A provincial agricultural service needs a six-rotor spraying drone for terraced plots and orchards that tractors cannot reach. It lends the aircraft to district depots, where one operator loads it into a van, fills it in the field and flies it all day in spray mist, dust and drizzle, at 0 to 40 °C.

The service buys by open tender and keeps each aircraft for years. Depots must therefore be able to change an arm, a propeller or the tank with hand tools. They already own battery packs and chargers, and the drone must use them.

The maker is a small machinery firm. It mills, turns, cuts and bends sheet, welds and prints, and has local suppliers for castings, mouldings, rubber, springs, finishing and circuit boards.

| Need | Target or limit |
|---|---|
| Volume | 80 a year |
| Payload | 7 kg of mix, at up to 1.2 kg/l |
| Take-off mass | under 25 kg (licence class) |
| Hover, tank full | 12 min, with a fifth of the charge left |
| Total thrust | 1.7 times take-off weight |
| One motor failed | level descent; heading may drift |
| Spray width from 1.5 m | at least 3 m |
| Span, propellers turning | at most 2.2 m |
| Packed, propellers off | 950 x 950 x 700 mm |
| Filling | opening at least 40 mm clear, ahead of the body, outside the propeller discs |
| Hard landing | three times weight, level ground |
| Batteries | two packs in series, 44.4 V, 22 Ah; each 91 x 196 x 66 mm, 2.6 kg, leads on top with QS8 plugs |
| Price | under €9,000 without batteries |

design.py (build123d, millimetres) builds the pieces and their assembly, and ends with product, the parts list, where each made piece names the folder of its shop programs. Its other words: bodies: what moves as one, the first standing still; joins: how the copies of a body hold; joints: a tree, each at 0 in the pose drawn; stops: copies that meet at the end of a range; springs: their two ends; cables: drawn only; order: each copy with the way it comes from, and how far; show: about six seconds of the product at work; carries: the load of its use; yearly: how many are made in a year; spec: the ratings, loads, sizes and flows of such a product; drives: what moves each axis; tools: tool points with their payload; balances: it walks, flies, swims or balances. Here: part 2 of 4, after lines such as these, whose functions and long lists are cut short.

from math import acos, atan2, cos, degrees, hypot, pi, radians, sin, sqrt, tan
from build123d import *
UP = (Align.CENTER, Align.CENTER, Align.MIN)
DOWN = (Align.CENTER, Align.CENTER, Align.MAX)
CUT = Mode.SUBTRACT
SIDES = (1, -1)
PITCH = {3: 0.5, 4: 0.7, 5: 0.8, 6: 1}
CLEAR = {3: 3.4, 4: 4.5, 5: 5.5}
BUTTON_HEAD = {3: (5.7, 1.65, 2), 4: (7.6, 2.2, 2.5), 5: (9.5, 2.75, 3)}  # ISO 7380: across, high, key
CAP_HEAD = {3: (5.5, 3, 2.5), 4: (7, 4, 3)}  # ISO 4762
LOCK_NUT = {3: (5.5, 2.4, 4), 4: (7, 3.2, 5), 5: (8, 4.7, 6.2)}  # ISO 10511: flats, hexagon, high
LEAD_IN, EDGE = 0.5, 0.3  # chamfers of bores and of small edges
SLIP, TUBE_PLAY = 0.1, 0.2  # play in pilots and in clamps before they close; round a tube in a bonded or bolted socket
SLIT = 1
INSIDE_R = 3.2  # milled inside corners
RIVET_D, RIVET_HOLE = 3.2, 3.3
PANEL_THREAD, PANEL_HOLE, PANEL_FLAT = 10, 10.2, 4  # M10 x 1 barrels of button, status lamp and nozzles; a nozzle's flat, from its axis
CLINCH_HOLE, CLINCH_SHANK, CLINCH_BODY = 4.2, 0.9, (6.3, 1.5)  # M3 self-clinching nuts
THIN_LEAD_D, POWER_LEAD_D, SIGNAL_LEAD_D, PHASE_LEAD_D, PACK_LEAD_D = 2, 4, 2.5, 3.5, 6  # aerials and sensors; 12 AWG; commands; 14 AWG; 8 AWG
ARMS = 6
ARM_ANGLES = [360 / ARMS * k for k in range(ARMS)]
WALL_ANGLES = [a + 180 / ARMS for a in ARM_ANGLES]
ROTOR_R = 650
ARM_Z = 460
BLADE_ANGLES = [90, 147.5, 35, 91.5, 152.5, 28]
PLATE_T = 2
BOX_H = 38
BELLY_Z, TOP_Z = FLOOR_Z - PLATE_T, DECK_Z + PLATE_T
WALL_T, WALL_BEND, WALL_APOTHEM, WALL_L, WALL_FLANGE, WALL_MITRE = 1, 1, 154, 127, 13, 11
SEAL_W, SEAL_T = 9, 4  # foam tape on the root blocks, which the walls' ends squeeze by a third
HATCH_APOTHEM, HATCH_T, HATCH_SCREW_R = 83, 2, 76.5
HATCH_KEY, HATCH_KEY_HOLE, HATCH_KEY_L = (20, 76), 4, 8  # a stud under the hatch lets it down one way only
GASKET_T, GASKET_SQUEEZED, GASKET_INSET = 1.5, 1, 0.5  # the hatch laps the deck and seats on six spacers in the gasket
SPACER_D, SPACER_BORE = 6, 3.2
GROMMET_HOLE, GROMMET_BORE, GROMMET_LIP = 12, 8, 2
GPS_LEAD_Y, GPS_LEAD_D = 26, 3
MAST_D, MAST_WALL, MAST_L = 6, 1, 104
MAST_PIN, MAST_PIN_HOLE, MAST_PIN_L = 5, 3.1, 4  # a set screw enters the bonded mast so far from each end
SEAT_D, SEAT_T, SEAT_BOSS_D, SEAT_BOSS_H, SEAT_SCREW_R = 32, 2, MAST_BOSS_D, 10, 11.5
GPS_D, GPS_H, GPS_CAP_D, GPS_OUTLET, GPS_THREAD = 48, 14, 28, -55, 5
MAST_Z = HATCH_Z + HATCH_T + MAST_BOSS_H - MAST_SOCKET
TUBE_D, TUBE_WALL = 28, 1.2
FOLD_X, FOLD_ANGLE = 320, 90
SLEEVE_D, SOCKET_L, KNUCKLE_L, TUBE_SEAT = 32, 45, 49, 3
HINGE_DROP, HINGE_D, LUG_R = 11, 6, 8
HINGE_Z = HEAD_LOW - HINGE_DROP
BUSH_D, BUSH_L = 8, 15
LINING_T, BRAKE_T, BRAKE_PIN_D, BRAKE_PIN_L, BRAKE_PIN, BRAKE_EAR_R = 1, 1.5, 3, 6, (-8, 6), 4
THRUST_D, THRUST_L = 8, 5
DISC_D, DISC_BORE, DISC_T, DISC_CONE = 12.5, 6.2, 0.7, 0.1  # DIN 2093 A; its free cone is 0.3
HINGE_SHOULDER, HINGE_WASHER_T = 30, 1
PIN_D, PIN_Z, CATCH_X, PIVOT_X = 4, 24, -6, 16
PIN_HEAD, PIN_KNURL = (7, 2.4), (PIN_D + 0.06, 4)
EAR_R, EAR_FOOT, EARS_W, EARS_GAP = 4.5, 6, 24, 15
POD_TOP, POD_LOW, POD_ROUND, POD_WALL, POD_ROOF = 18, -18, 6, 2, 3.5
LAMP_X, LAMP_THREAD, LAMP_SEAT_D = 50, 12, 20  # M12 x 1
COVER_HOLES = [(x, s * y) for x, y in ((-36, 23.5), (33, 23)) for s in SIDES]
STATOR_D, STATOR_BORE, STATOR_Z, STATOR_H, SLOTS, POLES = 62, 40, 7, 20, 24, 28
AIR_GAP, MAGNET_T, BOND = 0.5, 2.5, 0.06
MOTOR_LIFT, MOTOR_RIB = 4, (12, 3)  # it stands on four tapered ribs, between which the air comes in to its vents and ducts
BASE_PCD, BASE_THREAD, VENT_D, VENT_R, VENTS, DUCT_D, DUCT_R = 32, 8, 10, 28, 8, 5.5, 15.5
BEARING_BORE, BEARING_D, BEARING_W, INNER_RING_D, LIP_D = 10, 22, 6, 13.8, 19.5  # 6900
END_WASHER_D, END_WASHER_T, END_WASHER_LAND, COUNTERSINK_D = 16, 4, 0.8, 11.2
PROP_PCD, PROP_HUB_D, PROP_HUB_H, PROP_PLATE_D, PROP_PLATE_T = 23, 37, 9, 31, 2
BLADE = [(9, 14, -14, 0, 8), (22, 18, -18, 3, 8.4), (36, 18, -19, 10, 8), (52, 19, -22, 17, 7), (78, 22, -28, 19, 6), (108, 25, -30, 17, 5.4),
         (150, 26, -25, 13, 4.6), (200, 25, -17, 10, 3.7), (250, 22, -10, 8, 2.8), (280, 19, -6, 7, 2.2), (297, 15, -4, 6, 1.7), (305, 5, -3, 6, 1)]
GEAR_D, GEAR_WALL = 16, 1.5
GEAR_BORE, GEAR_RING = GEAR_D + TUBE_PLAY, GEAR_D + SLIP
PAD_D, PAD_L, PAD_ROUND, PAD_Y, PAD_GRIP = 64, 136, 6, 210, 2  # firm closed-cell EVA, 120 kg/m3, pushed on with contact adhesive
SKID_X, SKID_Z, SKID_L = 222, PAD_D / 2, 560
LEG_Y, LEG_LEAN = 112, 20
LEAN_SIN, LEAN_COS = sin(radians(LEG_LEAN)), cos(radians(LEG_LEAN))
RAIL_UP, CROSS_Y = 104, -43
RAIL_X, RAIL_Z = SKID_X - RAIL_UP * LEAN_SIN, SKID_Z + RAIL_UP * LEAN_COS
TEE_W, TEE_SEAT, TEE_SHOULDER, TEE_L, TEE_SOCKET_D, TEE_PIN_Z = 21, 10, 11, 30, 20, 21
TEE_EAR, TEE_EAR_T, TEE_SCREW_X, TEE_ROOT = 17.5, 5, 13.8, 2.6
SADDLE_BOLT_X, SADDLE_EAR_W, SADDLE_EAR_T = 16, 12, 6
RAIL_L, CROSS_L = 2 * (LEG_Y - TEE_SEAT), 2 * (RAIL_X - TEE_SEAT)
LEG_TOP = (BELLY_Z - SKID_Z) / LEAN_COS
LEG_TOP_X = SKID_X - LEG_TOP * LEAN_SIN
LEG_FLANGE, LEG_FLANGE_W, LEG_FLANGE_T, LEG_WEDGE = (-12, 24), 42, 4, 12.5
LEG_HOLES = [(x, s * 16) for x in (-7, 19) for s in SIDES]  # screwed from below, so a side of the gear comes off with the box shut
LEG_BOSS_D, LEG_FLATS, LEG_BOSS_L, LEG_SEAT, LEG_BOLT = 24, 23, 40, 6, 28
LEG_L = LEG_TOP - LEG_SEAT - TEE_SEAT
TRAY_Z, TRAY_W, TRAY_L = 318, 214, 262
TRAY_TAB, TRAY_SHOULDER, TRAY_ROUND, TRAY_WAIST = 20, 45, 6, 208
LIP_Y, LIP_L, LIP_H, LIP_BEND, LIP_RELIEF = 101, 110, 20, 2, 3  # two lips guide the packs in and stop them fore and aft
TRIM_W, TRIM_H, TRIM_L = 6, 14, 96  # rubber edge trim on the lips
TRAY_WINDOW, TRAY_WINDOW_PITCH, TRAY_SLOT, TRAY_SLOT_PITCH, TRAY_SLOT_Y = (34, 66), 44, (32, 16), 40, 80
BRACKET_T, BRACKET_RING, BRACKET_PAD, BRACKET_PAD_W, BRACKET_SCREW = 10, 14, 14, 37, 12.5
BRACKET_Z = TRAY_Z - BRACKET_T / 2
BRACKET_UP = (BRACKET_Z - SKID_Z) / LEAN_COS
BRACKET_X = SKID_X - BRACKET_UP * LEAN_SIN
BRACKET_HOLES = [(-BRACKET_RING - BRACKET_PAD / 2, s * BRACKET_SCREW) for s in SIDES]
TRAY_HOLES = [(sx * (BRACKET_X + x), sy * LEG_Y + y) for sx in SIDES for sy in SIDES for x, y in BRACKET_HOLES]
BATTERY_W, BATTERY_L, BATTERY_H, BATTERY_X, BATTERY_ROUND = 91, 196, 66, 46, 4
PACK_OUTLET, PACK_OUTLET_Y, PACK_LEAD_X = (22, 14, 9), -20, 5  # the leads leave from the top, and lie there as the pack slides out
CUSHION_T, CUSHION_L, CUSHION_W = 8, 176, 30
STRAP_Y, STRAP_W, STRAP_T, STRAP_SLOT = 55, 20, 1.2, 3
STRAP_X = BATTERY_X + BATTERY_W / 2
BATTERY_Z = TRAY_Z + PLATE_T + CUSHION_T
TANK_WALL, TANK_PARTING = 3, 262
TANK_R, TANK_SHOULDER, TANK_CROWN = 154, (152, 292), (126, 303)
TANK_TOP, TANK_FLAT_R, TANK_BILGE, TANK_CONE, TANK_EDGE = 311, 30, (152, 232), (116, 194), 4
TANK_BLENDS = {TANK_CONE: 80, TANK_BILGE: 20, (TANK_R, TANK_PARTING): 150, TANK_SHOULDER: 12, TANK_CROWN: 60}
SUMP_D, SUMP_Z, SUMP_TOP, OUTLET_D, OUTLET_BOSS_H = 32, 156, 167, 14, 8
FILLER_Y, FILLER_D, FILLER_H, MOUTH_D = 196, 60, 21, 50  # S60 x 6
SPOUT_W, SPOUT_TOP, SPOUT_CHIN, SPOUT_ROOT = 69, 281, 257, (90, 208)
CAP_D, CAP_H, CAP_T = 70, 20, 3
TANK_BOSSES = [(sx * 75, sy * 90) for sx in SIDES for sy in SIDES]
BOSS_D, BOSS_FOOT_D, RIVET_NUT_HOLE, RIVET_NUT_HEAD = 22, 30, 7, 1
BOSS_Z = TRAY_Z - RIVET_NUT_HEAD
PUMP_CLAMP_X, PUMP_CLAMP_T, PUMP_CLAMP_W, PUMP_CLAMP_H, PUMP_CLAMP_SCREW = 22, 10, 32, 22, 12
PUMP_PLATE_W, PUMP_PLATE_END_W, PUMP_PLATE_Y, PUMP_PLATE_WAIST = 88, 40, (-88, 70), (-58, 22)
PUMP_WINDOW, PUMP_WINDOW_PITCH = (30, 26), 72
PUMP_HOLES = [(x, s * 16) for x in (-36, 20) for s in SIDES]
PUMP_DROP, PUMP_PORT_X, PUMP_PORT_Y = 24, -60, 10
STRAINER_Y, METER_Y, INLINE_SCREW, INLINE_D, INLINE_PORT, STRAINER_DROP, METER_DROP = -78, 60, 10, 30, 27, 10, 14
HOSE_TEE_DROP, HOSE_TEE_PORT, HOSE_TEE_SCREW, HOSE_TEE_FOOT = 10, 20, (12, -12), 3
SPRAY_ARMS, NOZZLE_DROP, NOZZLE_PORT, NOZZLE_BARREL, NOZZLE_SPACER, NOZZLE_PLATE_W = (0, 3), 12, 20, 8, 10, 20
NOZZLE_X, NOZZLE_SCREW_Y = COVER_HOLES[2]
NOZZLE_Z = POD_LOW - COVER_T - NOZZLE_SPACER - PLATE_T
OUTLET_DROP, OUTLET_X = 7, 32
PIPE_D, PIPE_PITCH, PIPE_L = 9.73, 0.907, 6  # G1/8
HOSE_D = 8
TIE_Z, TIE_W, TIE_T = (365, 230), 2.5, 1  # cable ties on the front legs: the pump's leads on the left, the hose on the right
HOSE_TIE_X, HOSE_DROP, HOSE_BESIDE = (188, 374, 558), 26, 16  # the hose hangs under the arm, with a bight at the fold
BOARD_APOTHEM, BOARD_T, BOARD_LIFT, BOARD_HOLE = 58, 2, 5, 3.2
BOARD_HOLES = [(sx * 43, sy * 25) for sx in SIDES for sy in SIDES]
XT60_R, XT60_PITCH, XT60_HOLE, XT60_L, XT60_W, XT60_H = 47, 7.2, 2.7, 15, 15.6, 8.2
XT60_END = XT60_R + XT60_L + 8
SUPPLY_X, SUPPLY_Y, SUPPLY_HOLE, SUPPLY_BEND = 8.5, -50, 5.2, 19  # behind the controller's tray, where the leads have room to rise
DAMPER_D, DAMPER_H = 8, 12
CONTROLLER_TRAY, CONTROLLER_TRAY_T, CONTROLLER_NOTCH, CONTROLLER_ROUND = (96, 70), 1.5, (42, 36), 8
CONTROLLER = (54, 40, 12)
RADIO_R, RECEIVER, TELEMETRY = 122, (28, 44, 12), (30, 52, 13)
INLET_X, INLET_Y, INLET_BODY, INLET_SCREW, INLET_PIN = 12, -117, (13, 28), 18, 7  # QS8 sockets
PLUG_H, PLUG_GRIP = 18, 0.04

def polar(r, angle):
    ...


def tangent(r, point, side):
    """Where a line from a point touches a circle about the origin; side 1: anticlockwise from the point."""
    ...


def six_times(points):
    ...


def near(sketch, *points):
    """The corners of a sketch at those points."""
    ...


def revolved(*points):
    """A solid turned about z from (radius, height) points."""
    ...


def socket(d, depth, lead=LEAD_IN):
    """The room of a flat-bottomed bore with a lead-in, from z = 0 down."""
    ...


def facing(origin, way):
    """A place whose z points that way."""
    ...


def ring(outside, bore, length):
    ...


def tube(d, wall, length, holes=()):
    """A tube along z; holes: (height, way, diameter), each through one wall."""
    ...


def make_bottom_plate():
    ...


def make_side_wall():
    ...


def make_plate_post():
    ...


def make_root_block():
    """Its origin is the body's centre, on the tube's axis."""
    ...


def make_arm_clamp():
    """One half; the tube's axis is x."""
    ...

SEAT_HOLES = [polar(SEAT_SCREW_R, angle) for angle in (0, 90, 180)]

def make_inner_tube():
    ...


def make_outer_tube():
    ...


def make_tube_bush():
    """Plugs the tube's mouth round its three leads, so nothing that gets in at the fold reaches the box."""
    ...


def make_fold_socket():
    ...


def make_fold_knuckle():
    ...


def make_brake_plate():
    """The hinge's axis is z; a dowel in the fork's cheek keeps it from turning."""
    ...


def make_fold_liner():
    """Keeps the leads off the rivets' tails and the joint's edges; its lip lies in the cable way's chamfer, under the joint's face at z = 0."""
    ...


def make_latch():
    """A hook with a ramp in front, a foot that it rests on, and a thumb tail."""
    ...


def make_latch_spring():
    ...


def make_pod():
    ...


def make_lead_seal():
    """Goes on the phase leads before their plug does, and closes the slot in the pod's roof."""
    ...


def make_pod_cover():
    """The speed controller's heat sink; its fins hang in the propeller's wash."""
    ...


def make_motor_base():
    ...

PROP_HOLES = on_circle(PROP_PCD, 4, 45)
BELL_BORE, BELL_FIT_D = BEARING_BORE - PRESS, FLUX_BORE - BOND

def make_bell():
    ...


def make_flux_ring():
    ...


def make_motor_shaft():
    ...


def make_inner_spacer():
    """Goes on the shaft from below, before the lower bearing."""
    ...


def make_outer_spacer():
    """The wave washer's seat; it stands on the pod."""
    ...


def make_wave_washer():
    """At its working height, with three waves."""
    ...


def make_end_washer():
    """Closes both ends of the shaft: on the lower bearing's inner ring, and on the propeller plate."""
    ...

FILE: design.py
def make_propeller_plate():
    with BuildPart() as plate:
        with BuildSketch():
            Circle(PROP_PLATE_D / 2)
            Circle(BEARING_BORE / 2 + 0.15, mode=CUT)
            with Locations(*PROP_HOLES):
                Circle(CLEAR[3] / 2, mode=CUT)
        extrude(amount=PROP_PLATE_T)
    return plate.part


YOKE_D, SHOE_D, TOOTH_W, COIL_W, COIL_END = 44, 60, 2.6, 5.4, 2.5


def make_stator_stack():
    with BuildPart() as stack:
        with BuildSketch():
            Circle(STATOR_D / 2)
            Circle(SHOE_D / 2, mode=CUT)
            with PolarLocations(STATOR_D / 2, SLOTS, 180 / SLOTS):
                Rectangle(4, 1.6, mode=CUT)
            with PolarLocations((YOKE_D + SHOE_D) / 4, SLOTS):
                Rectangle((SHOE_D - YOKE_D) / 2 + 1, TOOTH_W)
            Circle(YOKE_D / 2)
            Circle(STATOR_BORE / 2, mode=CUT)
        extrude(amount=STATOR_H)
        chamfer(stack.edges().filter_by(GeomType.CIRCLE).group_by(SortBy.RADIUS)[0], EDGE)
    return stack.part


def make_stator_winding():
    """A coil on each tooth, and the ring of wire that links them underneath."""
    start, length = YOKE_D / 2 + 0.5, (SHOE_D - YOKE_D) / 2 - 1
    with BuildPart() as coil:
        with BuildSketch(Plane.YZ.offset(start)):
            with Locations((0, STATOR_H / 2)):
                RectangleRounded(COIL_W, STATOR_H + 2 * COIL_END, 2)
                Rectangle(TOOTH_W, STATOR_H, mode=CUT)
        extrude(amount=length)
    with BuildPart() as winding:
        with PolarLocations(0, SLOTS):
            add(coil.part)
        with Locations((0, 0, -COIL_END - 0.5)):
            add(ring(2 * VENT_R + 2, 2 * VENT_R - 6, 1.5))
    return winding.part


def make_magnet_ring():
    with BuildPart() as magnets:
        with BuildSketch():
            Circle(BELL_FIT_D / 2)
            Circle(STATOR_D / 2 + AIR_GAP, mode=CUT)
            with PolarLocations(STATOR_D / 2 + AIR_GAP, POLES):
                Rectangle(2 * MAGNET_T - 1, 1, mode=CUT)
        extrude(amount=STATOR_H)
    return magnets.part


def make_inner_ring():
    r, hub = BEARING_BORE / 2, INNER_RING_D / 2
    return revolved((r + EDGE, 0), (hub, 0), (hub, BEARING_W), (r + EDGE, BEARING_W), (r, BEARING_W - EDGE), (r, EDGE))


def make_outer_ring():
    """With its two rubber seals, which stand back from the faces."""
    r, lip, hub = BEARING_D / 2, LIP_D / 2 - 0.5, INNER_RING_D / 2 + 0.1
    return revolved((hub, 0.3), (lip, 0.3), (lip, 0), (r - EDGE, 0), (r, EDGE), (r, BEARING_W - EDGE), (r - EDGE, BEARING_W),
                    (lip, BEARING_W), (lip, BEARING_W - 0.3), (hub, BEARING_W - 0.3))


def aerofoil(r, lead, trail, angle, thick, hand):
    """The blade's section at radius r: cambered, with a blunt trailing edge."""
    slope, round_root = tan(radians(angle)), max(0, 1 - r / 60)
    points = []
    for k in range(-8, 9):
        t = (1 - cos(radians(22.5 * k))) / 2
        wing = 2.6 * sqrt(t) * (1 - t) * (1 - round_root) + 2 * sqrt(t * (1 - t)) * round_root
        half = (thick - 0.6) / 2 * wing + 0.3 * sqrt(t)
        y = lead + (trail - lead) * t
        camber = 0.14 * (lead - trail) * t * (1 - t) * (1 - round_root) ** 2
        points.append((r, hand * y, PROP_HUB_H / 2 + (y - 0.3 * lead) * slope + camber + (half if k < 0 else -half)))
    return Wire([Edge.make_spline([Vector(p) for p in points], parameters=list(range(17))), Edge.make_line(points[-1], points[0])])


def propeller(hand):
    """24 x 8 inch; hand 1 turns anticlockwise seen from above."""
    blade = Solid.make_loft([aerofoil(*row, hand) for row in BLADE])
    with BuildPart() as part:
        Cylinder(PROP_HUB_D / 2, PROP_HUB_H, align=UP)
        with PolarLocations(0, 2):
            add(blade)
        Cylinder(BEARING_BORE / 2, 4 * PROP_HUB_H, mode=CUT)
        with Locations(*PROP_HOLES):
            Cylinder(3.2 / 2, 4 * PROP_HUB_H, mode=CUT)
    return part.part


def make_ccw_propeller():
    return propeller(1)


def make_cw_propeller():
    return propeller(-1)


# ---------------------------------------------------------------- landing gear

LEG_TUBE_HOLES = [(TEE_PIN_Z - TEE_SEAT, (-1, 0, 0), RIVET_HOLE)] + [(z - TEE_SEAT, (0, s, 0), CLEAR[4]) for z in (BRACKET_UP, LEG_TOP - LEG_BOLT) for s in SIDES]


def end_bolts(length):
    return [(z, (s, 0, 0), CLEAR[3]) for z in (TEE_PIN_Z - TEE_SEAT, length - TEE_PIN_Z + TEE_SEAT) for s in SIDES]


def make_leg():
    return tube(GEAR_D, GEAR_WALL, LEG_L, LEG_TUBE_HOLES)


def make_skid():
    return tube(GEAR_D, GEAR_WALL, SKID_L)


def make_side_rail():
    return tube(GEAR_D, GEAR_WALL, RAIL_L, end_bolts(RAIL_L))


def make_cross_tube():
    return tube(GEAR_D, GEAR_WALL, CROSS_L, end_bolts(CROSS_L))


def make_landing_pad():
    with BuildPart() as pad:
        Cylinder(PAD_D / 2, PAD_L)
        fillet(pad.edges().filter_by(GeomType.CIRCLE), PAD_ROUND)
        Cylinder((GEAR_D - PAD_GRIP) / 2, PAD_L, mode=CUT)
    return pad.part


def tee_socket(hole, ways):
    """The socket along +z that both kinds of tee have, with a hole for rivet or bolt on those sides."""
    with BuildPart() as part:
        with Locations((0, 0, TEE_SEAT - 1)):
            Cylinder(TEE_SOCKET_D / 2, TEE_L - TEE_SEAT + 1, align=UP)
        with Locations(*[facing((0, 0, TEE_PIN_Z), (way, 0, 0)) for way in ways]):
            Cylinder(hole / 2, TEE_SOCKET_D, align=UP, mode=CUT)
    return part.part


def make_tee():
    """A pinch ring about y and a socket along z."""
    with BuildPart() as tee:
        with BuildSketch(Plane.XZ) as side:
            Circle(TEE_W / 2)
            Rectangle(TEE_W, TEE_SHOULDER, align=(Align.CENTER, Align.MIN))
            Rectangle(TEE_EAR, 2 * TEE_EAR_T, align=(Align.MIN, Align.CENTER))
            fillet([v for v in side.vertices() if abs(abs(v.Y) - TEE_EAR_T) < 0.01 and v.X < TEE_W / 2 + 0.01], TEE_ROOT)
            Rectangle(TEE_EAR, SLIT, align=(Align.MIN, Align.CENTER), mode=CUT)
        extrude(amount=TEE_W / 2, both=True)
        add(tee_socket(CLEAR[3], SIDES))
        with Locations(*[facing((0, s * TEE_W / 2, 0), (0, s, 0)) for s in SIDES]):
            add(socket(GEAR_RING, TEE_W / 2), mode=CUT)
        with Locations((0, 0, TEE_L)):
            add(socket(GEAR_BORE, TEE_L - TEE_SEAT), mode=CUT)
        with Locations((TEE_SCREW_X, 0, 0)):
            Cylinder(3 / 2, TEE_SHOULDER, align=UP, mode=CUT)
            Cylinder(CLEAR[3] / 2, TEE_EAR_T, align=DOWN, mode=CUT)
    return tee.part


SADDLE_HOLES = [(s * SADDLE_BOLT_X, 0) for s in SIDES]


def make_skid_tee():
    """A saddle on the skid, which lies along y, and a socket along z."""
    with BuildPart() as tee:
        with BuildSketch(Plane.XY.offset(SLIT / 2)) as plan:
            SlotCenterToCenter(2 * SADDLE_BOLT_X, SADDLE_EAR_W)
            RectangleRounded(TEE_W, TEE_W, 1)
            fillet(near(plan, *[(sx * TEE_W / 2, sy * SADDLE_EAR_W / 2) for sx in SIDES for sy in SIDES]), INSIDE_R)
            with Locations(*SADDLE_HOLES):
                Circle(4 / 2, mode=CUT)
        extrude(amount=SADDLE_EAR_T)
        with BuildSketch(Plane.XY.offset(SLIT / 2)):
            RectangleRounded(TEE_W, TEE_W, 1)
        extrude(amount=TEE_SHOULDER - SLIT / 2)
        add(tee_socket(RIVET_HOLE, [-1]))
        Cylinder(GEAR_D / 2, TEE_W, rotation=(90, 0, 0), mode=CUT)
        with Locations((0, 0, TEE_L)):
            add(socket(GEAR_BORE, TEE_L - TEE_SEAT), mode=CUT)
    return tee.part


SKID_CAP_R, SKID_CAP_EAR = 12, 5


def make_skid_cap():
    with BuildPart() as cap:
        with BuildSketch(Plane.XY.offset(-SLIT / 2)):
            SlotCenterToCenter(2 * SADDLE_BOLT_X, SADDLE_EAR_W)
            with Locations(*SADDLE_HOLES):
                Circle(CLEAR[4] / 2, mode=CUT)
        extrude(amount=-SKID_CAP_EAR)
        with BuildSketch(Plane.XZ):
            Circle(SKID_CAP_R)
            with Locations((0, -SLIT / 2)):
                Rectangle(4 * SKID_CAP_R, 2 * SKID_CAP_R, align=(Align.CENTER, Align.MIN), mode=CUT)
        extrude(amount=SADDLE_EAR_W / 2, both=True)
        Cylinder(GEAR_D / 2, SADDLE_EAR_W, rotation=(90, 0, 0), mode=CUT)
    return cap.part


def down_leg(distance):
    """A plane across a right-hand leg, so far below the origin; its normal points down the leg."""
    way = Vector(LEAN_SIN, 0, -LEAN_COS)
    return Plane(origin=way * distance, x_dir=(LEAN_COS, 0, LEAN_SIN), z_dir=way)


def make_leg_socket():
    with BuildPart() as part:
        with BuildSketch():
            with Locations((sum(LEG_FLANGE) / 2, 0)):
                RectangleRounded(LEG_FLANGE[1] - LEG_FLANGE[0], LEG_FLANGE_W, 4)
            with Locations(*LEG_HOLES):
                Circle(CLEAR[3] / 2, mode=CUT)
        extrude(amount=-LEG_FLANGE_T)
        with Locations((sum(LEG_FLANGE) / 2, 0)):
            Box(LEG_FLANGE[1] - LEG_FLANGE[0], LEG_FLATS, LEG_BOSS_L, align=DOWN)
        split(bisect_by=down_leg(LEG_WEDGE), keep=Keep.BOTTOM)
        with BuildSketch(down_leg(LEG_WEDGE)):
            Circle(LEG_BOSS_D / 2)
            Rectangle(LEG_BOSS_D, LEG_FLATS, mode=Mode.INTERSECT)  # flats for bolt and nut
        extrude(amount=LEG_BOSS_L - LEG_WEDGE)
        with Locations(down_leg(LEG_BOSS_L).location):
            add(socket(GEAR_BORE, LEG_BOSS_L - LEG_SEAT), mode=CUT)
        with Locations(facing(down_leg(LEG_BOLT).origin, (0, 1, 0))):
            Cylinder(CLEAR[4] / 2, LEG_BOSS_D, mode=CUT)
    return part.part


def make_tray_bracket():
    with BuildPart() as bracket:
        with BuildSketch() as plan:
            half = [(BRACKET_RING, LEG_FLATS / 2), (-BRACKET_RING, LEG_FLATS / 2), (-BRACKET_RING, BRACKET_PAD_W / 2), (-BRACKET_RING - BRACKET_PAD, BRACKET_PAD_W / 2)]
            Polygon(*half, *[(x, -y) for x, y in reversed(half)], align=None)
            fillet(plan.vertices().group_by(Axis.X)[-1], 8)
            fillet([v for v in plan.vertices() if v.X < 0], INSIDE_R)
            with Locations(*BRACKET_HOLES):
                Circle(4 / 2, mode=CUT)
        extrude(amount=BRACKET_T / 2, both=True)
        with Locations(down_leg(0).location):
            Cylinder(GEAR_BORE / 2, 3 * BRACKET_T, mode=CUT)
        Cylinder(CLEAR[4] / 2, LEG_FLATS, rotation=(90, 0, 0), mode=CUT)
    return bracket.part


# ---------------------------------------------------------------- tray, tank and spray gear

LIP_ROOT = LIP_Y - LIP_BEND


def tray_floor():
    """The flat of the tray, as far as its two bends."""
    with BuildSketch() as plan:
        x, y, waist = TRAY_W / 2, TRAY_L / 2, TRAY_WAIST / 2
        half = [(x, y), (x - TRAY_TAB, y), (x - TRAY_SHOULDER, waist), (TRAY_SHOULDER - x, waist), (TRAY_TAB - x, y), (-x, y)]
        Polygon(*half, *[(-px, -py) for px, py in half], align=None)
        fillet(plan.vertices(), TRAY_ROUND)
        with GridLocations(0, 2 * LIP_ROOT + LIP_H, 1, 2):
            Rectangle(LIP_L, LIP_H, mode=CUT)
        with GridLocations(LIP_L + LIP_RELIEF, 2 * (LIP_ROOT - PLATE_T) + LIP_H, 2, 2):
            Rectangle(LIP_RELIEF, LIP_H, mode=CUT)
        with Locations(*TRAY_HOLES):
            Circle(CLEAR[4] / 2, mode=CUT)
        with Locations(*TANK_BOSSES):
            Circle(CLEAR[5] / 2, mode=CUT)
        with GridLocations(2 * STRAP_X + STRAP_SLOT, 2 * STRAP_Y, 2, 2):
            SlotCenterToCenter(STRAP_W + 1, STRAP_SLOT, rotation=90, mode=CUT)
        with GridLocations(TRAY_WINDOW_PITCH, 0, 4, 1):  # lightening windows
            RectangleRounded(*TRAY_WINDOW, TRAY_ROUND, mode=CUT)
        with GridLocations(TRAY_SLOT_PITCH, 2 * TRAY_SLOT_Y, 3, 2):
            SlotOverall(*TRAY_SLOT, mode=CUT)
    return plan.sketch


def make_battery_tray():
    with BuildPart() as lip:
        with BuildSketch(Plane.YZ):
            with Locations((LIP_ROOT, PLATE_T + LIP_BEND)):
                Circle(LIP_BEND + PLATE_T)
                Circle(LIP_BEND, mode=CUT)
                Rectangle(LIP_H, LIP_H, align=(Align.MIN, Align.MAX), mode=Mode.INTERSECT)
            with Locations((LIP_Y, PLATE_T + LIP_BEND)):
                Rectangle(PLATE_T, LIP_H - PLATE_T - LIP_BEND, align=(Align.MIN, Align.MIN))
        extrude(amount=LIP_L / 2, both=True)
        fillet(lip.edges().filter_by(Axis.Y).group_by(Axis.Z)[-1], TRAY_ROUND)
    with BuildPart() as tray:
        extrude(tray_floor(), amount=PLATE_T, dir=(0, 0, 1))
        with PolarLocations(0, 2):
            add(lip.part)
    return tray.part


def make_battery_cushion():
    with BuildPart() as cushion:
        with BuildSketch():
            RectangleRounded(CUSHION_L, CUSHION_W, 3)
        extrude(amount=CUSHION_T)
    return cushion.part


def tank_body(inset):
    """The tank's outside, or the room inside a wall of that thickness."""
    with BuildSketch() as profile:
        half = [(SUMP_D / 2, SUMP_Z), (SUMP_D / 2, SUMP_TOP), TANK_CONE, TANK_BILGE, (TANK_R, TANK_PARTING), TANK_SHOULDER, TANK_CROWN, (TANK_FLAT_R, TANK_TOP)]
        Polygon(*half, *[(-r, z) for r, z in reversed(half)], align=None)
        for (r, z), radius in {**TANK_BLENDS, half[0]: TANK_EDGE, half[1]: TANK_EDGE}.items():
            fillet(near(profile, (r, z), (-r, z)), radius)
        if inset:
            offset(amount=-inset, kind=Kind.INTERSECTION)
        split(bisect_by=Plane.YZ)
    with BuildPart() as spout:
        rise = (SPOUT_CHIN - SPOUT_ROOT[1]) / (FILLER_Y - SPOUT_ROOT[0])
        lift = inset * (sqrt(1 + rise ** 2) - rise)  # of the sloping floor
        for z, y, taper in ((SPOUT_ROOT[1] + lift, SPOUT_ROOT[0], 2), (SPOUT_CHIN + lift, FILLER_Y, 0.2), (TANK_PARTING, FILLER_Y, 0), (SPOUT_TOP - inset, FILLER_Y, 1)):
            with BuildSketch(Plane.XY.offset(z)):
                with Locations((0, y / 2)):
                    SlotCenterToCenter(y, SPOUT_W - 2 * inset - taper, rotation=90)
        loft(ruled=True)
        fillet(spout.edges().group_by(Axis.Z)[-1], TANK_EDGE - inset)
    with BuildPart() as boss:
        with Locations((0, 0, TANK_SHOULDER[1])):
            Cone(BOSS_FOOT_D / 2 - inset, BOSS_D / 2 - inset * 0.85, BOSS_Z - TANK_SHOULDER[1] - inset, align=UP)
        fillet(boss.edges().group_by(Axis.Z)[-1], TANK_EDGE - inset)
    with BuildPart() as body:
        revolve(Plane.XZ * profile.sketch, axis=Axis.Z)
        add(spout.part)
        if inset:  # inside, the wall has no sharp edge over the spout
            r, z = TANK_R - inset - 5, SPOUT_TOP - inset - 1
            with BuildSketch(Plane.XZ.rotated((0, 0, 80))):
                Polygon((r, z), (r + 6, z), (r, z + 6), align=None)
            revolve(axis=Axis.Z, revolution_arc=20)
        with Locations(*TANK_BOSSES):
            add(boss.part)
    return body.part


def make_tank():
    with BuildPart() as tank:
        add(tank_body(0))
        add(tank_body(TANK_WALL), mode=CUT)
        with Locations((0, FILLER_Y, SPOUT_TOP)):
            Cylinder(MOUTH_D / 2, 3 * TANK_WALL, mode=CUT)
        with Locations((0, 0, SUMP_Z)):
            Cylinder(OUTLET_D / 2, 3 * TANK_WALL, mode=CUT)
        with Locations(*[(x, y, BOSS_Z) for x, y in TANK_BOSSES]):
            Cylinder(RIVET_NUT_HOLE / 2, 3 * TANK_WALL, mode=CUT)
    return tank.part


def make_pump_clamp():
    """A pinch ring about x; the screw on the slit side draws it shut."""
    with BuildPart() as clamp:
        with BuildSketch(Plane.YZ):
            RectangleRounded(PUMP_CLAMP_W, PUMP_CLAMP_H, 2)
            Rectangle(PUMP_CLAMP_W / 2, SLIT, align=(Align.MAX, Align.CENTER), mode=CUT)
        extrude(amount=PUMP_CLAMP_T / 2, both=True)
        with Locations(*[facing((s * PUMP_CLAMP_T / 2, 0, 0), (s, 0, 0)) for s in SIDES]):
            add(socket(GEAR_RING, PUMP_CLAMP_T / 2), mode=CUT)
        with Locations(*[(0, s * PUMP_CLAMP_SCREW) for s in SIDES]):
            Cylinder(3 / 2, PUMP_CLAMP_H / 2, align=UP, mode=CUT)
            Cylinder(CLEAR[3] / 2, PUMP_CLAMP_H / 2, align=DOWN, mode=CUT)
    return clamp.part


PUMP_CLAMP_HOLES = [(sx * PUMP_CLAMP_X, CROSS_Y + sy * PUMP_CLAMP_SCREW) for sx in SIDES for sy in SIDES]
INLINE_HOLES = [(s * INLINE_SCREW, y) for y in (STRAINER_Y, METER_Y) for s in SIDES]


def make_pump_plate():
    with BuildPart() as plate:
        with BuildSketch() as plan:
            half = [(PUMP_PLATE_END_W / 2, PUMP_PLATE_Y[0]), *[(PUMP_PLATE_W / 2, y) for y in PUMP_PLATE_WAIST], (PUMP_PLATE_END_W / 2, PUMP_PLATE_Y[1])]
            Polygon(*half, *[(-x, y) for x, y in reversed(half)], align=None)
            fillet(plan.vertices(), 5)
            with Locations(*PUMP_CLAMP_HOLES, *PUMP_HOLES, *INLINE_HOLES):
                Circle(CLEAR[3] / 2, mode=CUT)
            with GridLocations(0, PUMP_WINDOW_PITCH, 1, 2):
                RectangleRounded(*PUMP_WINDOW, TRAY_ROUND, mode=CUT)
        extrude(amount=PLATE_T)
    return plate.part


def barrel_section(play=0):
    """A nozzle's threaded barrel, whose flat sets the fan across the line of flight."""
    with BuildSketch() as section:
        Circle(PANEL_THREAD / 2 + play)
        with Locations((PANEL_FLAT + play, 0)):
            Rectangle(PANEL_THREAD, PANEL_THREAD, align=(Align.MIN, Align.CENTER), mode=CUT)
    return section.sketch


def make_nozzle_plate():
    """Hangs under a pod's nose on two of the cover's screws."""
    with BuildPart() as plate:
        with BuildSketch():
            Circle(NOZZLE_PLATE_W / 2)
            SlotCenterToCenter(2 * NOZZLE_SCREW_Y, NOZZLE_PLATE_W / 2, rotation=90)
            add(barrel_section(SLIP), mode=CUT)
            with GridLocations(0, 2 * NOZZLE_SCREW_Y, 1, 2):
                Circle(CLEAR[3] / 2, mode=CUT)
        extrude(amount=PLATE_T)
    return plate.part


# ---------------------------------------------------------------- avionics

def make_distribution_board():
    with BuildPart() as board:
        with BuildSketch():
            RegularPolygon(BOARD_APOTHEM, 6, major_radius=False, rotation=30)
            with Locations(*BOARD_HOLES):
                Circle(BOARD_HOLE / 2, mode=CUT)
            with Locations(*[(s * SUPPLY_X, SUPPLY_Y) for s in SIDES]):
                Circle(SUPPLY_HOLE / 2, mode=CUT)
            with Locations(*six_times([(XT60_R, s * XT60_PITCH / 2) for s in SIDES])):
                Circle(XT60_HOLE / 2, mode=CUT)
        extrude(amount=BOARD_T)
    return board.part


def make_controller_tray():
    with BuildPart() as tray:
        with BuildSketch():
            RectangleRounded(*CONTROLLER_TRAY, CONTROLLER_ROUND)
            with Locations(*BOARD_HOLES):
                Circle(CLEAR[3] / 2, mode=CUT)
            with Locations(*[(s * CONTROLLER_TRAY[0] / 2, 0) for s in SIDES]):
                RectangleRounded(*CONTROLLER_NOTCH, CONTROLLER_ROUND, mode=CUT)
        extrude(amount=CONTROLLER_TRAY_T)
    return tray.part


# ---------------------------------------------------------------- bought parts

def shank(d, length):
    tip = 0.7 * PITCH[d]
    return [(0, -length), (d / 2 - tip, -length), (d / 2, tip - length)]


def keyed(solid, top, key):
    with BuildPart() as screw:
        add(solid)
        with BuildSketch(Plane.XY.offset(top)):
            RegularPolygon(key / 2, 6, major_radius=False)
        extrude(amount=-0.55 * key, mode=CUT)
    return screw.part


def make_button_screw(d, length):
    head, high, key = BUTTON_HEAD[d]
    return keyed(revolved(*shank(d, length), (d / 2, 0), (head / 2, 0), (head / 2, 0.15 * high), (0.4 * head, 0.6 * high), (0.23 * head, high), (0, high)), high, key)


def make_cap_screw(d, length):
    head, high, key = CAP_HEAD[d]
    return keyed(revolved(*shank(d, length), (d / 2, 0), (head / 2, 0), (head / 2, 0.9 * high), (0.45 * head, high), (0, high)), high, key)


def make_shaft_screw():
    return keyed(revolved(*shank(5, 12), (5 / 2, (5 - COUNTERSINK_D) / 2), (COUNTERSINK_D / 2, 0), (0, 0)), 0, 3)


def make_set_screw():
    return keyed(revolved(*shank(3, MAST_PIN_L), (3 / 2, 0), (0, 0)), 0, 1.5)


def make_hatch_key():
    """A self-clinching stud; its head lies flush, on z = 0."""
    return revolved((0, 0), (3 / 2, 0), *[(r, -z) for r, z in reversed(shank(3, HATCH_KEY_L))])


def make_clinch_nut():
    body, high = CLINCH_BODY
    return revolved((3 / 2, -CLINCH_SHANK), (CLINCH_HOLE / 2, -CLINCH_SHANK), (CLINCH_HOLE / 2, 0), (body / 2, 0), (body / 2, high), (3 / 2, high))


def make_corner_seal():
    with BuildPart() as tape:
        Box(SEAL_W, SEAL_T, BOX_H, align=(Align.MIN, Align.CENTER, Align.CENTER))
    return tape.part


def make_hinge_bolt():
    """ISO 7379; the shoulder's end lies on z = 0."""
    r, neck, top = HINGE_D / 2 - 0.015, 3.86 / 2, HINGE_SHOULDER + 4.5
    return keyed(revolved(*shank(5, 9.5), (5 / 2, -2.4), (neck, -2), (neck, 0), (r - EDGE, 0), (r, EDGE), (r, HINGE_SHOULDER), (5, HINGE_SHOULDER),
                          (5, top - 0.4), (4.6, top), (0, top)), top, 3)


def make_hinge_washer():
    return ring(10, 5.3, HINGE_WASHER_T)


def nut(d, flats, hexagon_h, high):
    with BuildPart() as part:
        with BuildSketch():
            RegularPolygon(flats / 2, 6, major_radius=False)
        extrude(amount=hexagon_h)
        Cylinder(0.45 * flats, high, align=UP)
        Cylinder(d / 2, high, align=UP, mode=CUT)
    return part.part


def make_lock_nut(d):
    return nut(d, *LOCK_NUT[d])


def make_panel_nut():
    return nut(PANEL_THREAD, 16, 5, 5)


def make_rivet(grip):
    """A blind rivet as set."""
    r = RIVET_D / 2
    return revolved((1, 1.3), (2.2, 1.05), (3.35, 0.45), (3.35, 0), (r, 0), (r, -grip), (2.3, -grip - 0.6), (2.3, -grip - 1.6), (1.5, -grip - 3.2), (0, -grip - 3.2), (0, 0.4), (1, 0.4))


RIVET_NUT_THREAD = (-5.5, -14.5)


def make_rivet_nut():
    """As set: its neck has folded to a collar behind the tank's wall. Its far end is closed, so no liquid reaches the screw."""
    r, t, (start, end) = RIVET_NUT_HOLE / 2 - 0.05, TANK_WALL, RIVET_NUT_THREAD
    return revolved((2.8, RIVET_NUT_HEAD), (5, RIVET_NUT_HEAD), (5, 0), (r, 0), (r, -t), (4.7, -t), (4.7, -t - 1.2), (r, -t - 1.2), (r, end - 2), (0, end - 2),
                    (0, end - 1), (2.5, end), (2.5, start), (2.8, start))


def make_latch_pin():
    """Its head's underside lies on z = 0; the knurl under it bites into one ear."""
    (head, high), (knurl, long), r = PIN_HEAD, PIN_KNURL, PIN_D / 2
    return revolved((0, -EARS_W), (r - 0.4, -EARS_W), (r, 0.4 - EARS_W), (r, -long), (knurl / 2, -long), (knurl / 2, 0), (head / 2, 0), (0.45 * head, 0.45 * high),
                    (0.25 * head, 0.9 * high), (0, high))


def make_brake_pin():
    with BuildPart() as pin:
        Cylinder(BRAKE_PIN_D / 2, BRAKE_PIN_L, align=UP)
        chamfer(pin.edges().filter_by(GeomType.CIRCLE), EDGE)
    return pin.part


def make_hinge_bush():
    with BuildPart() as bush:
        add(ring(BUSH_D, HINGE_D + 0.04, BUSH_L))
        chamfer(bush.edges().filter_by(GeomType.CIRCLE).group_by(SortBy.RADIUS)[-1], EDGE)
    return bush.part


def make_brake_lining():
    return ring(2 * LUG_R, BUSH_D + SLIP, LINING_T)


def make_thrust_sleeve():
    return ring(THRUST_D - 0.05, HINGE_D + 0.05, THRUST_L)


def make_disc_spring():
    """As fitted; its inner edge stands on z = 0."""
    return revolved((DISC_BORE / 2, 0), (DISC_D / 2, DISC_CONE), (DISC_D / 2, DISC_CONE + DISC_T), (DISC_BORE / 2, DISC_T))


def grommet(panel, opening):
    """Pushed by its cone into a panel under z = 0; its membrane closes round a lead of that size."""
    r, bore, lip = GROMMET_HOLE / 2, GROMMET_BORE / 2, GROMMET_LIP
    return revolved((bore, lip / 2), (opening / 2, lip / 2), (opening / 2, lip), (r + lip / 2, lip), (r + lip, lip / 2), (r + lip, 0), (r, 0), (r, -panel), (r + lip / 2, -panel),
                    (r - lip / 2, -panel - 3), (bore, -panel - 3))


def make_belly_grommet():
    return grommet(PLATE_T, THIN_LEAD_D)


def make_pump_grommet():
    return grommet(PLATE_T, POWER_LEAD_D)


def make_hatch_grommet():
    return grommet(HATCH_T, GPS_LEAD_D)


def lamp(thread, barrel, lens, high):
    with BuildPart() as part:
        Cylinder(lens / 2, high, align=UP)
        fillet(part.edges().group_by(Axis.Z)[-1], min(0.3 * lens, 0.6 * high))
        Cylinder(thread / 2, barrel, align=DOWN)
    return part.part


def make_navigation_lamp():
    return lamp(LAMP_THREAD, 7, 19, 14)


def make_lamp_blank():
    return keyed(lamp(LAMP_THREAD, 5, 17, 2), 2, 5)


def make_status_lamp():
    return lamp(PANEL_THREAD, 10, 16, 18)


def make_arming_button():
    with BuildPart() as button:
        add(lamp(PANEL_THREAD, 14, 13, 2))
        Cylinder(4, 4, align=UP)
    return button.part


ESC_SIZE, ESC_TOP, ESC_CAN, ESC_CAN_AT = (60, 38), 5.5, (11, 20), (-18, 13.5, 8)
PHASE_X, PHASE_PLUG, PHASE_NOSE = 18, (12, 21, 8), 6


def phase_nose(grip=0):
    with BuildPart() as nose:
        with BuildSketch(Plane.YZ.offset(PHASE_X)) as section:
            with Locations((0, ESC_TOP + PHASE_PLUG[2] / 2)):
                Rectangle(PHASE_PLUG[1] - 2.4 + grip, PHASE_PLUG[2] - 2.4 + grip)
            chamfer(section.vertices().group_by(Axis.X)[-1], 1.8)
        extrude(amount=PHASE_NOSE)
    return nose.part

def make_speed_controller():
    """Board and capacitors are potted in one block on an aluminium sole; the motor's keyed, sealed socket looks toward the tube."""
    x, y, z = ESC_CAN_AT
    with BuildPart() as esc:
        with BuildSketch():
            RectangleRounded(*ESC_SIZE, 3)
        extrude(amount=ESC_TOP)
        with Locations(*[(x, s * y, z) for s in SIDES]):
            Cylinder(ESC_CAN[0] / 2, ESC_CAN[1], rotation=(0, 90, 0))
        with Locations((PHASE_X + PHASE_PLUG[0] / 2, 0, ESC_TOP)):
            Box(*PHASE_PLUG, align=UP)
        add(phase_nose(), mode=CUT)
    return esc.part


def make_motor_plug():
    """Drawn at its place on the speed controller."""
    with BuildPart() as plug:
        with Locations((PHASE_X - PHASE_PLUG[0] / 2, 0, ESC_TOP)):
            Box(*PHASE_PLUG, align=UP)
        add(phase_nose(PLUG_GRIP))
    return plug.part


def module(size, ports):
    """A closed case; ports: (x, y) of the keyed sockets in its sides."""
    with BuildPart() as case:
        with BuildSketch():
            RectangleRounded(size[0], size[1], 4)
        extrude(amount=size[2])
        chamfer(case.edges().group_by(Axis.Z)[-1], 1)
        with Locations(*[(x, y, size[2] / 2) for x, y in ports]):
            Box(7, 7, 4.4, mode=CUT)
    return case.part


PORT_PITCH = 10
SIDE_PORTS = [(s * CONTROLLER[0] / 2, n * PORT_PITCH) for s in SIDES for n in range(-1, 2)]
END_PORTS = [(n * PORT_PITCH, s * CONTROLLER[1] / 2) for s in SIDES for n in range(-2, 3)]


def make_flight_controller():
    return module(CONTROLLER, SIDE_PORTS + END_PORTS)


def make_receiver():
    return module(RECEIVER, [(-RECEIVER[0] / 2, 0)])


def make_telemetry_radio():
    return module(TELEMETRY, [(-TELEMETRY[0] / 2, 0)])


def make_antenna():
    """Its compass looks along +y, which the three screws underneath fix."""
    with BuildPart() as puck:
        Cylinder(GPS_D / 2, GPS_H, align=UP)
        fillet(puck.edges().group_by(Axis.Z)[-1], 6)
        with Locations((0, 0, GPS_H - 0.4)):  # the seam round its cap
            add(ring(GPS_CAP_D + 1.6, GPS_CAP_D, 1), mode=CUT)
        with Locations(polar(GPS_D / 2 - 2, GPS_OUTLET)):  # the lead's outlet
            Cylinder(4.5, 6, align=UP)
        with Locations(*SEAT_HOLES):
            Cylinder(3 / 2, GPS_THREAD, align=UP, mode=CUT)
    return puck.part


def make_damper():
    with BuildPart() as damper:
        add(revolved((0, 0), (DAMPER_D / 2, 0), (DAMPER_D / 2, 2), (3.2, DAMPER_H / 2), (DAMPER_D / 2, DAMPER_H - 2), (DAMPER_D / 2, DAMPER_H), (0, DAMPER_H)))
        with Locations(Pos(0, 0, DAMPER_H), Rot(180, 0, 0)):
            Cylinder(3 / 2, 4.5, align=DOWN, mode=CUT)
    return damper.part


def make_board_spacer():
    return ring(SPACER_D, SPACER_BORE, BOARD_LIFT)


def make_nozzle_spacer():
    return ring(SPACER_D, SPACER_BORE, NOZZLE_SPACER)


def make_hatch_spacer():
    return ring(SPACER_D, SPACER_BORE, GASKET_SQUEEZED)


def xt60_section(grip=0):
    with BuildSketch() as section:
        Rectangle(XT60_W - 2.4 + grip, XT60_H - 2.4 + grip)
        chamfer(section.vertices().group_by(Axis.X)[-1], 1.8)
    return section.sketch


def make_power_socket():
    """XT60PW-F: its solder pins stand at the origin, its keyed nose points to +x."""
    with BuildPart() as part:
        with Locations((-2, 0, 0)):
            Box(XT60_L - 5, XT60_W, XT60_H, align=(Align.MIN, Align.CENTER, Align.MIN))
        with BuildSketch(Plane.YZ.offset(XT60_L - 7)):
            with Locations((0, XT60_H / 2)):
                add(xt60_section(PLUG_GRIP))
        extrude(amount=7)
    return part.part


def make_power_plug():
    with BuildPart() as plug:
        with Locations((XT60_L - 7, 0, 0)):
            Box(XT60_END - XT60_R - XT60_L + 7, XT60_W, XT60_H, align=(Align.MIN, Align.CENTER, Align.MIN))
        with BuildSketch(Plane.YZ.offset(XT60_L - 7)):
            with Locations((0, XT60_H / 2)):
                add(xt60_section())
        extrude(amount=7, mode=CUT)
    return plug.part


def make_battery_socket():
    """Its flange lies on the plate, its mouth looks down."""
    w, l = INLET_BODY
    with BuildPart() as part:
        with BuildSketch():
            RectangleRounded(w + 3, 2 * INLET_SCREW + 8, 3)
            with Locations(*[(0, s * INLET_SCREW) for s in SIDES]):
                Circle(3 / 2, mode=CUT)
        extrude(amount=4)
        with BuildSketch(Plane.XY.offset(-PLATE_T)):
            RectangleRounded(w, l, 2)
        extrude(amount=12)
        with Locations(*[(0, s * INLET_PIN, 10) for s in SIDES]):
            Cylinder(4, 8, align=UP)
        with BuildSketch(Plane.XY.offset(-PLATE_T)):
            add(plug_nose())
        extrude(amount=10, mode=CUT)
    return part.part


def plug_nose(grip=0):
    with BuildSketch() as nose:
        Rectangle(INLET_BODY[0] - 3 + grip, INLET_BODY[1] - 3 + grip)
        chamfer(nose.vertices().group_by(Axis.Y)[-1], 3)
    return nose.sketch


def make_battery_plug():
    with BuildPart() as plug:
        with BuildSketch():
            RectangleRounded(*INLET_BODY, 2)
        extrude(amount=-PLUG_H)
        extrude(plug_nose(PLUG_GRIP), amount=10)
    return plug.part


def make_battery():
    with BuildPart() as pack:
        Box(BATTERY_W, BATTERY_L, BATTERY_H, align=UP)
        fillet(pack.edges(), BATTERY_ROUND)
        with Locations((0, PACK_OUTLET_Y, BATTERY_H)):
            Box(*PACK_OUTLET, align=UP)
    return pack.part


def make_lip_trim():
    """A U section along x; the lip's edge lies on z = 0."""
    with BuildPart() as trim:
        with BuildSketch(Plane.YZ) as section:
            with Locations((0, (TRIM_W - PLATE_T) / 2)):
                Rectangle(TRIM_W, TRIM_H, align=(Align.CENTER, Align.MAX))
            fillet(section.vertices().group_by(Axis.Y)[-1], PLATE_T)
            Rectangle(PLATE_T, TRIM_H, align=(Align.CENTER, Align.MAX), mode=CUT)
        extrude(amount=TRIM_L / 2, both=True)
    return trim.part


def make_battery_strap():
    high = BATTERY_Z + BATTERY_H - TRAY_Z
    with BuildPart() as strap:
        with BuildSketch(Plane.XZ) as loop:
            with Locations((0, -STRAP_T)):
                Rectangle(2 * (STRAP_X + STRAP_T), high + 2 * STRAP_T, align=(Align.CENTER, Align.MIN))
            Rectangle(2 * STRAP_X, high, align=(Align.CENTER, Align.MIN), mode=CUT)
            fillet(loop.vertices().group_by(Axis.Y)[-1], BATTERY_ROUND + STRAP_T)
            fillet([v for v in loop.vertices() if abs(v.Y - high) < 0.01], BATTERY_ROUND)
        extrude(amount=STRAP_W / 2, both=True)
    return strap.part


def make_cable_tie():
    """Drawn round a leg along z and the pump's leads on its +y side."""
    with BuildSketch() as bundle:
        Circle(GEAR_D / 2)
        x, y = tangent(GEAR_D / 2, (3.2, GEAR_D / 2 + 4.1), -1)
        Polygon((x, y), (3.2, GEAR_D / 2 + 4.1), (-3.2, GEAR_D / 2 + 4.1), (-x, y), align=None)
    with BuildPart() as tie:
        with BuildSketch():
            offset(bundle.sketch, amount=TIE_T)
            add(bundle.sketch, mode=CUT)
        extrude(amount=TIE_W / 2, both=True)
        with Locations((GEAR_D / 2 + 0.2, 0, 0)):
            Box(3.6, 5, 4.7, align=(Align.MIN, Align.CENTER, Align.CENTER))
    return tie.part


def hose_tie(d, pitch):
    """Two loops and a bridge: round a tube of that size along z, and round the hose so far to its +y side."""
    with BuildPart() as tie:
        with BuildSketch():
            Circle(d / 2 + TIE_T)
            with Locations((0, pitch)):
                Circle(HOSE_D / 2 + TIE_T)
            Rectangle(HOSE_D / 2, pitch, align=(Align.CENTER, Align.MIN))
            Circle(d / 2, mode=CUT)
            with Locations((0, pitch)):
                Circle(HOSE_D / 2, mode=CUT)
        extrude(amount=TIE_W / 2, both=True)
    return tie.part


def make_arm_hose_tie():
    return hose_tie(TUBE_D, HOSE_DROP)


def make_leg_hose_tie():
    return hose_tie(GEAR_D, HOSE_BESIDE)


def make_tank_cap():
    """Its inside top lies on z = 0."""
    with BuildPart() as cap:
        with Locations((0, 0, CAP_T)):
            Cylinder(CAP_D / 2, CAP_H, align=DOWN)
        fillet(cap.edges().group_by(Axis.Z)[-1], 2)
        with PolarLocations(CAP_D / 2 + 1, 24):
            Cylinder(1.8, CAP_H, align=DOWN, mode=CUT)
        Cylinder(FILLER_D / 2, CAP_H, align=DOWN, mode=CUT)
        Cylinder(1, 2 * CAP_T, align=UP, mode=CUT)  # the vent
    return cap.part


def hose_port(length):
    """A tail for 8 x 6 hose along z, with the union nut that clamps the hose on it."""
    with BuildPart() as port:
        Cylinder(4.5, length - 1, align=UP)
        with BuildSketch(Plane.XY.offset(length)):
            RegularPolygon(5.5, 6, major_radius=False, rotation=30)
        extrude(amount=-8)
        with Locations((0, 0, length)):
            Cylinder(HOSE_D / 2, 1, align=DOWN, mode=CUT)
        Cylinder(2, length, align=UP, mode=CUT)
    return port.part


def weld_fitting(hole, outside, bore, high):
    """It stands on the tank's wall at z = 0, located by a spigot in the wall's hole."""
    spigot = hole / 2 - SLIP
    return revolved((bore / 2, -TANK_WALL), (spigot - LEAD_IN, -TANK_WALL), (spigot, LEAD_IN - TANK_WALL), (spigot, 0), (outside / 2, 0), (outside / 2, high - 1),
                    (outside / 2 - 1, high), (bore / 2, high))


def make_filler_neck():
    return weld_fitting(MOUTH_D, FILLER_D, 45, FILLER_H)


def make_outlet_boss():
    return weld_fitting(OUTLET_D, 22, PIPE_D, OUTLET_BOSS_H)


def make_tank_outlet():
    """The O-ring in its shoulder seals on the boss; its body swivels."""
    with BuildPart() as outlet:
        add(revolved((0, -2 * OUTLET_DROP), (8, -2 * OUTLET_DROP), (8, 0), (PIPE_D / 2, 0), (PIPE_D / 2, PIPE_L), (3, PIPE_L),
                     (3, -OUTLET_DROP - 2.5), (0, -OUTLET_DROP - 2.5)))
        with Locations(facing((7, 0, -OUTLET_DROP), (1, 0, 0))):
            add(hose_port(OUTLET_X - 7))
            Cylinder(2, 12, mode=CUT)
    return outlet.part


def make_pump():
    """It hangs from its foot on z = 0: head at -x, motor with driver at +x."""
    head_x = PUMP_PORT_X + 12
    with BuildPart() as pump:
        with BuildSketch():
            with Locations((sum(x for x, _ in PUMP_HOLES) / 4, 0)):
                RectangleRounded(66, 42, 4)
            with Locations(*PUMP_HOLES):
                Circle(3 / 2, mode=CUT)
        extrude(amount=-5)
        with BuildSketch(Plane.YZ.offset(head_x)):
            with Locations((0, -PUMP_DROP)):
                RectangleRounded(40, 40, 12)
        extrude(amount=32)
        with BuildSketch(Plane.YZ.offset(head_x)):
            with Locations((0, -PUMP_DROP)):
                Circle(19.5)
        extrude(amount=82)
        with Locations(*[facing((head_x, s * PUMP_PORT_Y, -PUMP_DROP), (-1, 0, 0)) for s in SIDES]):
            add(hose_port(12))
            Cylinder(2, 16, mode=CUT)
        with Locations(*PUMP_HOLES):
            Cylinder(3 / 2, 6, align=DOWN, mode=CUT)
    return pump.part


def inline(body, drop):
    """A body under z = 0, with two tapped holes in its top and a hose tail to either side."""
    with BuildPart() as part:
        add(body)
        with Locations(*[facing((s * (INLINE_D / 2 - 1), 0, -drop), (s, 0, 0)) for s in SIDES]):
            add(hose_port(INLINE_PORT - INLINE_D / 2 + 1))
        with Locations((0, 0, -drop)):
            Cylinder(2, INLINE_D, rotation=(0, 90, 0), mode=CUT)
        with Locations(*[(s * INLINE_SCREW, 0) for s in SIDES]):
            Cylinder(3 / 2, 5, align=DOWN, mode=CUT)
    return part.part


def make_strainer():
    """Its bowl unscrews for the screen; the cap under it is the lowest point of the liquid's way, and drains the tank."""
    r = INLINE_D / 2
    return inline(revolved((0, 0), (r, 0), (r, -24), (r - 2, -24), (r - 3, -44), (5, -48), (5, -50), (7, -50), (7, -56), (0, -56)), STRAINER_DROP)


def make_flow_meter():
    r = INLINE_D / 2
    return inline(revolved((0, 0), (r, 0), (r, -22), (r - 2, -24), (0, -24)), METER_DROP)


def make_hose_tee():
    """Its foot lies on z = 0; the feed comes from +y."""
    x, y = HOSE_TEE_SCREW
    with BuildPart() as tee:
        with BuildSketch():
            with Locations((0, y)):
                SlotCenterToCenter(2 * x, 9)
                with GridLocations(2 * x, 0, 2, 1):
                    Circle(CLEAR[3] / 2, mode=CUT)
            Rectangle(12, -y, align=(Align.CENTER, Align.MAX))
        extrude(amount=-HOSE_TEE_FOOT)
        Cylinder(8, HOSE_TEE_DROP + 6, align=DOWN)
        with Locations(*[facing((*polar(6, angle), -HOSE_TEE_DROP), (*polar(1, angle), 0)) for angle in (0, 90, 180)]):
            add(hose_port(HOSE_TEE_PORT - 6))
            Cylinder(2, 14, mode=CUT)
    return tee.part


def make_end_nozzle():
    """A body with check valve under z = 0, its hose tail toward -x; the bayonet cap sets the tip's fan along x."""
    cap, tip = -NOZZLE_DROP - 8, -NOZZLE_DROP - 21
    with BuildPart() as part:
        add(revolved((0, 0), (8, 0), (8, cap), (10, cap), (10, cap - 8), (5, cap - 8), (4, tip), (0.6, tip), (0.6, tip + 4), (2.5, tip + 6), (2.5, 3 - NOZZLE_DROP), (0, 3 - NOZZLE_DROP)))
        extrude(barrel_section(), amount=NOZZLE_BARREL, dir=(0, 0, 1))
        with Locations(facing((-7, 0, -NOZZLE_DROP), (-1, 0, 0))):
            add(hose_port(NOZZLE_PORT - 7))
            Cylinder(2, 14, mode=CUT)
        with Locations((0, 0, tip)):
            Box(10, 1.6, 3, mode=CUT)
    return part.part


# ---------------------------------------------------------------- places

FLIP = Rot(180, 0, 0)
ALONG_X = Rot(0, 90, 0)
ARM = [Rot(0, 0, a) * Pos(0, 0, ARM_Z) for a in ARM_ANGLES]
FOLD = [arm * Pos(FOLD_X, 0, 0) for arm in ARM]
POD = [arm * Pos(ROTOR_R, 0, 0) for arm in ARM]
MOTOR = [pod * Pos(0, 0, POD_TOP + MOTOR_LIFT) for pod in POD]
HINGE = [fold * Plane(origin=(0, 0, HINGE_Z), x_dir=(1, 0, 0), z_dir=(0, -1, 0)).location for fold in FOLD]
NOZZLE = [POD[k] * Pos(NOZZLE_X, 0, NOZZLE_Z) for k in SPRAY_ARMS]
COVER_SCREWS = [(k, x, y) for k in range(ARMS) for x, y in COVER_HOLES if k not in SPRAY_ARMS or x != NOZZLE_X]
ROTOR = [motor * Rot(0, 0, blade - a) for motor, blade, a in zip(MOTOR, BLADE_ANGLES, ARM_ANGLES)]
WALL = [Rot(0, 0, a) * Pos(WALL_APOTHEM, 0, ARM_Z) for a in WALL_ANGLES]
FRONT = 1
CORNERS = [(sx, sy) for sx in SIDES for sy in SIDES]
ABOUT = {1: Rot(0, 0, 0), -1: Rot(0, 0, 180)}
LEG = [Pos(sx * SKID_X, sy * LEG_Y, SKID_Z) * ABOUT[sx] * Rot(0, -LEG_LEAN, 0) for sx, sy in CORNERS]
LEG_SOCKET = [Pos(sx * LEG_TOP_X, sy * LEG_Y, BELLY_Z) * ABOUT[sx] for sx, sy in CORNERS]
BRACKET = [Pos(sx * BRACKET_X, sy * LEG_Y, BRACKET_Z) * ABOUT[sx] for sx, sy in CORNERS]
TEE = [Plane(origin=(sx * RAIL_X, sy * LEG_Y, RAIL_Z), x_dir=(-sx * LEAN_COS, 0, -LEAN_SIN), z_dir=(0, -sy, 0)).location for sx, sy in CORNERS]
TEE += [Plane(origin=(sx * RAIL_X, CROSS_Y, RAIL_Z), x_dir=(0, 0, -1), z_dir=(-sx, 0, 0)).location for sx in SIDES]
LEG_BOLT_UP = (BRACKET_UP, LEG_TOP - LEG_BOLT)
ARM_GRIP, TEE_GRIP = (SLEEVE_D - TUBE_D) / 2 + TUBE_WALL, (TEE_SOCKET_D - GEAR_D) / 2 + GEAR_WALL
GPS_Z = MAST_Z + MAST_L + SEAT_T


if __name__ == "__main__":
    m3x5, m3x6, m3x8, m3x10, m3x12, m3x16, m3x20 = (make_button_screw(3, n) for n in (5, 6, 8, 10, 12, 16, 20))
    m4x10, m4x12, m5x16 = make_button_screw(4, 10), make_button_screw(4, 12), make_button_screw(5, 16)
    cap_m3x10, cap_m3x12, cap_m3x20, cap_m3x25, cap_m3x50, cap_m4x30 = (make_cap_screw(*size) for size in ((3, 10), (3, 12), (3, 20), (3, 25), (3, 50), (4, 30)))
    nut_m3, nut_m4, nut_m5, panel_nut = make_lock_nut(3), make_lock_nut(4), make_lock_nut(5), make_panel_nut()
    arm_rivet, leg_rivet, shaft_screw, belly_grommet = make_rivet(ARM_GRIP), make_rivet(TEE_GRIP), make_shaft_screw(), make_belly_grommet()
    side_wall, post, root_block, arm_clamp, inner_tube, outer_tube = make_side_wall(), make_plate_post(), make_root_block(), make_arm_clamp(), make_inner_tube(), make_outer_tube()
    fold_socket, knuckle, latch, spring, pin, bush, hinge_bolt = make_fold_socket(), make_fold_knuckle(), make_latch(), make_latch_spring(), make_latch_pin(), make_hinge_bush(), make_hinge_bolt()
    pod, cover, esc, lead_seal, nav_lamp, blank = make_pod(), make_pod_cover(), make_speed_controller(), make_lead_seal(), make_navigation_lamp(), make_lamp_blank()
    base, stack, winding, inner_ring, outer_ring = make_motor_base(), make_stator_stack(), make_stator_winding(), make_inner_ring(), make_outer_ring()
    bell, flux_ring, magnets, shaft, inner_spacer, outer_spacer = make_bell(), make_flux_ring(), make_magnet_ring(), make_motor_shaft(), make_inner_spacer(), make_outer_spacer()
    end_washer, prop_plate, ccw, cw = make_end_washer(), make_propeller_plate(), make_ccw_propeller(), make_cw_propeller()
    leg, skid, rail, pad, tee, skid_tee, skid_cap = make_leg(), make_skid(), make_side_rail(), make_landing_pad(), make_tee(), make_skid_tee(), make_skid_cap()
    leg_socket, bracket, cushion, battery, strap, rivet_nut = make_leg_socket(), make_tray_bracket(), make_battery_cushion(), make_battery(), make_battery_strap(), make_rivet_nut()
    pump_clamp, spacer, damper, power_socket, power_plug = make_pump_clamp(), make_board_spacer(), make_damper(), make_power_socket(), make_power_plug()
    inlet, battery_plug, tie = make_battery_socket(), make_battery_plug(), make_cable_tie()
    hatch_spacer, tube_bush, hinge_washer, motor_plug = make_hatch_spacer(), make_tube_bush(), make_hinge_washer(), make_motor_plug()
    brake_plate, brake_pin, lining, thrust_sleeve, disc, liner = make_brake_plate(), make_brake_pin(), make_brake_lining(), make_thrust_sleeve(), make_disc_spring(), make_fold_liner()
    wave_washer, set_screw, clinch_nut, corner_seal, lip_trim = make_wave_washer(), make_set_screw(), make_clinch_nut(), make_corner_seal(), make_lip_trim()
    nozzle, nozzle_plate, nozzle_spacer, arm_hose_tie, leg_hose_tie = make_end_nozzle(), make_nozzle_plate(), make_nozzle_spacer(), make_arm_hose_tie(), make_leg_hose_tie()

    assembly = Compound(children=[
        Pos(0, 0, BELLY_Z) * make_bottom_plate(),  # Bottom plate-1
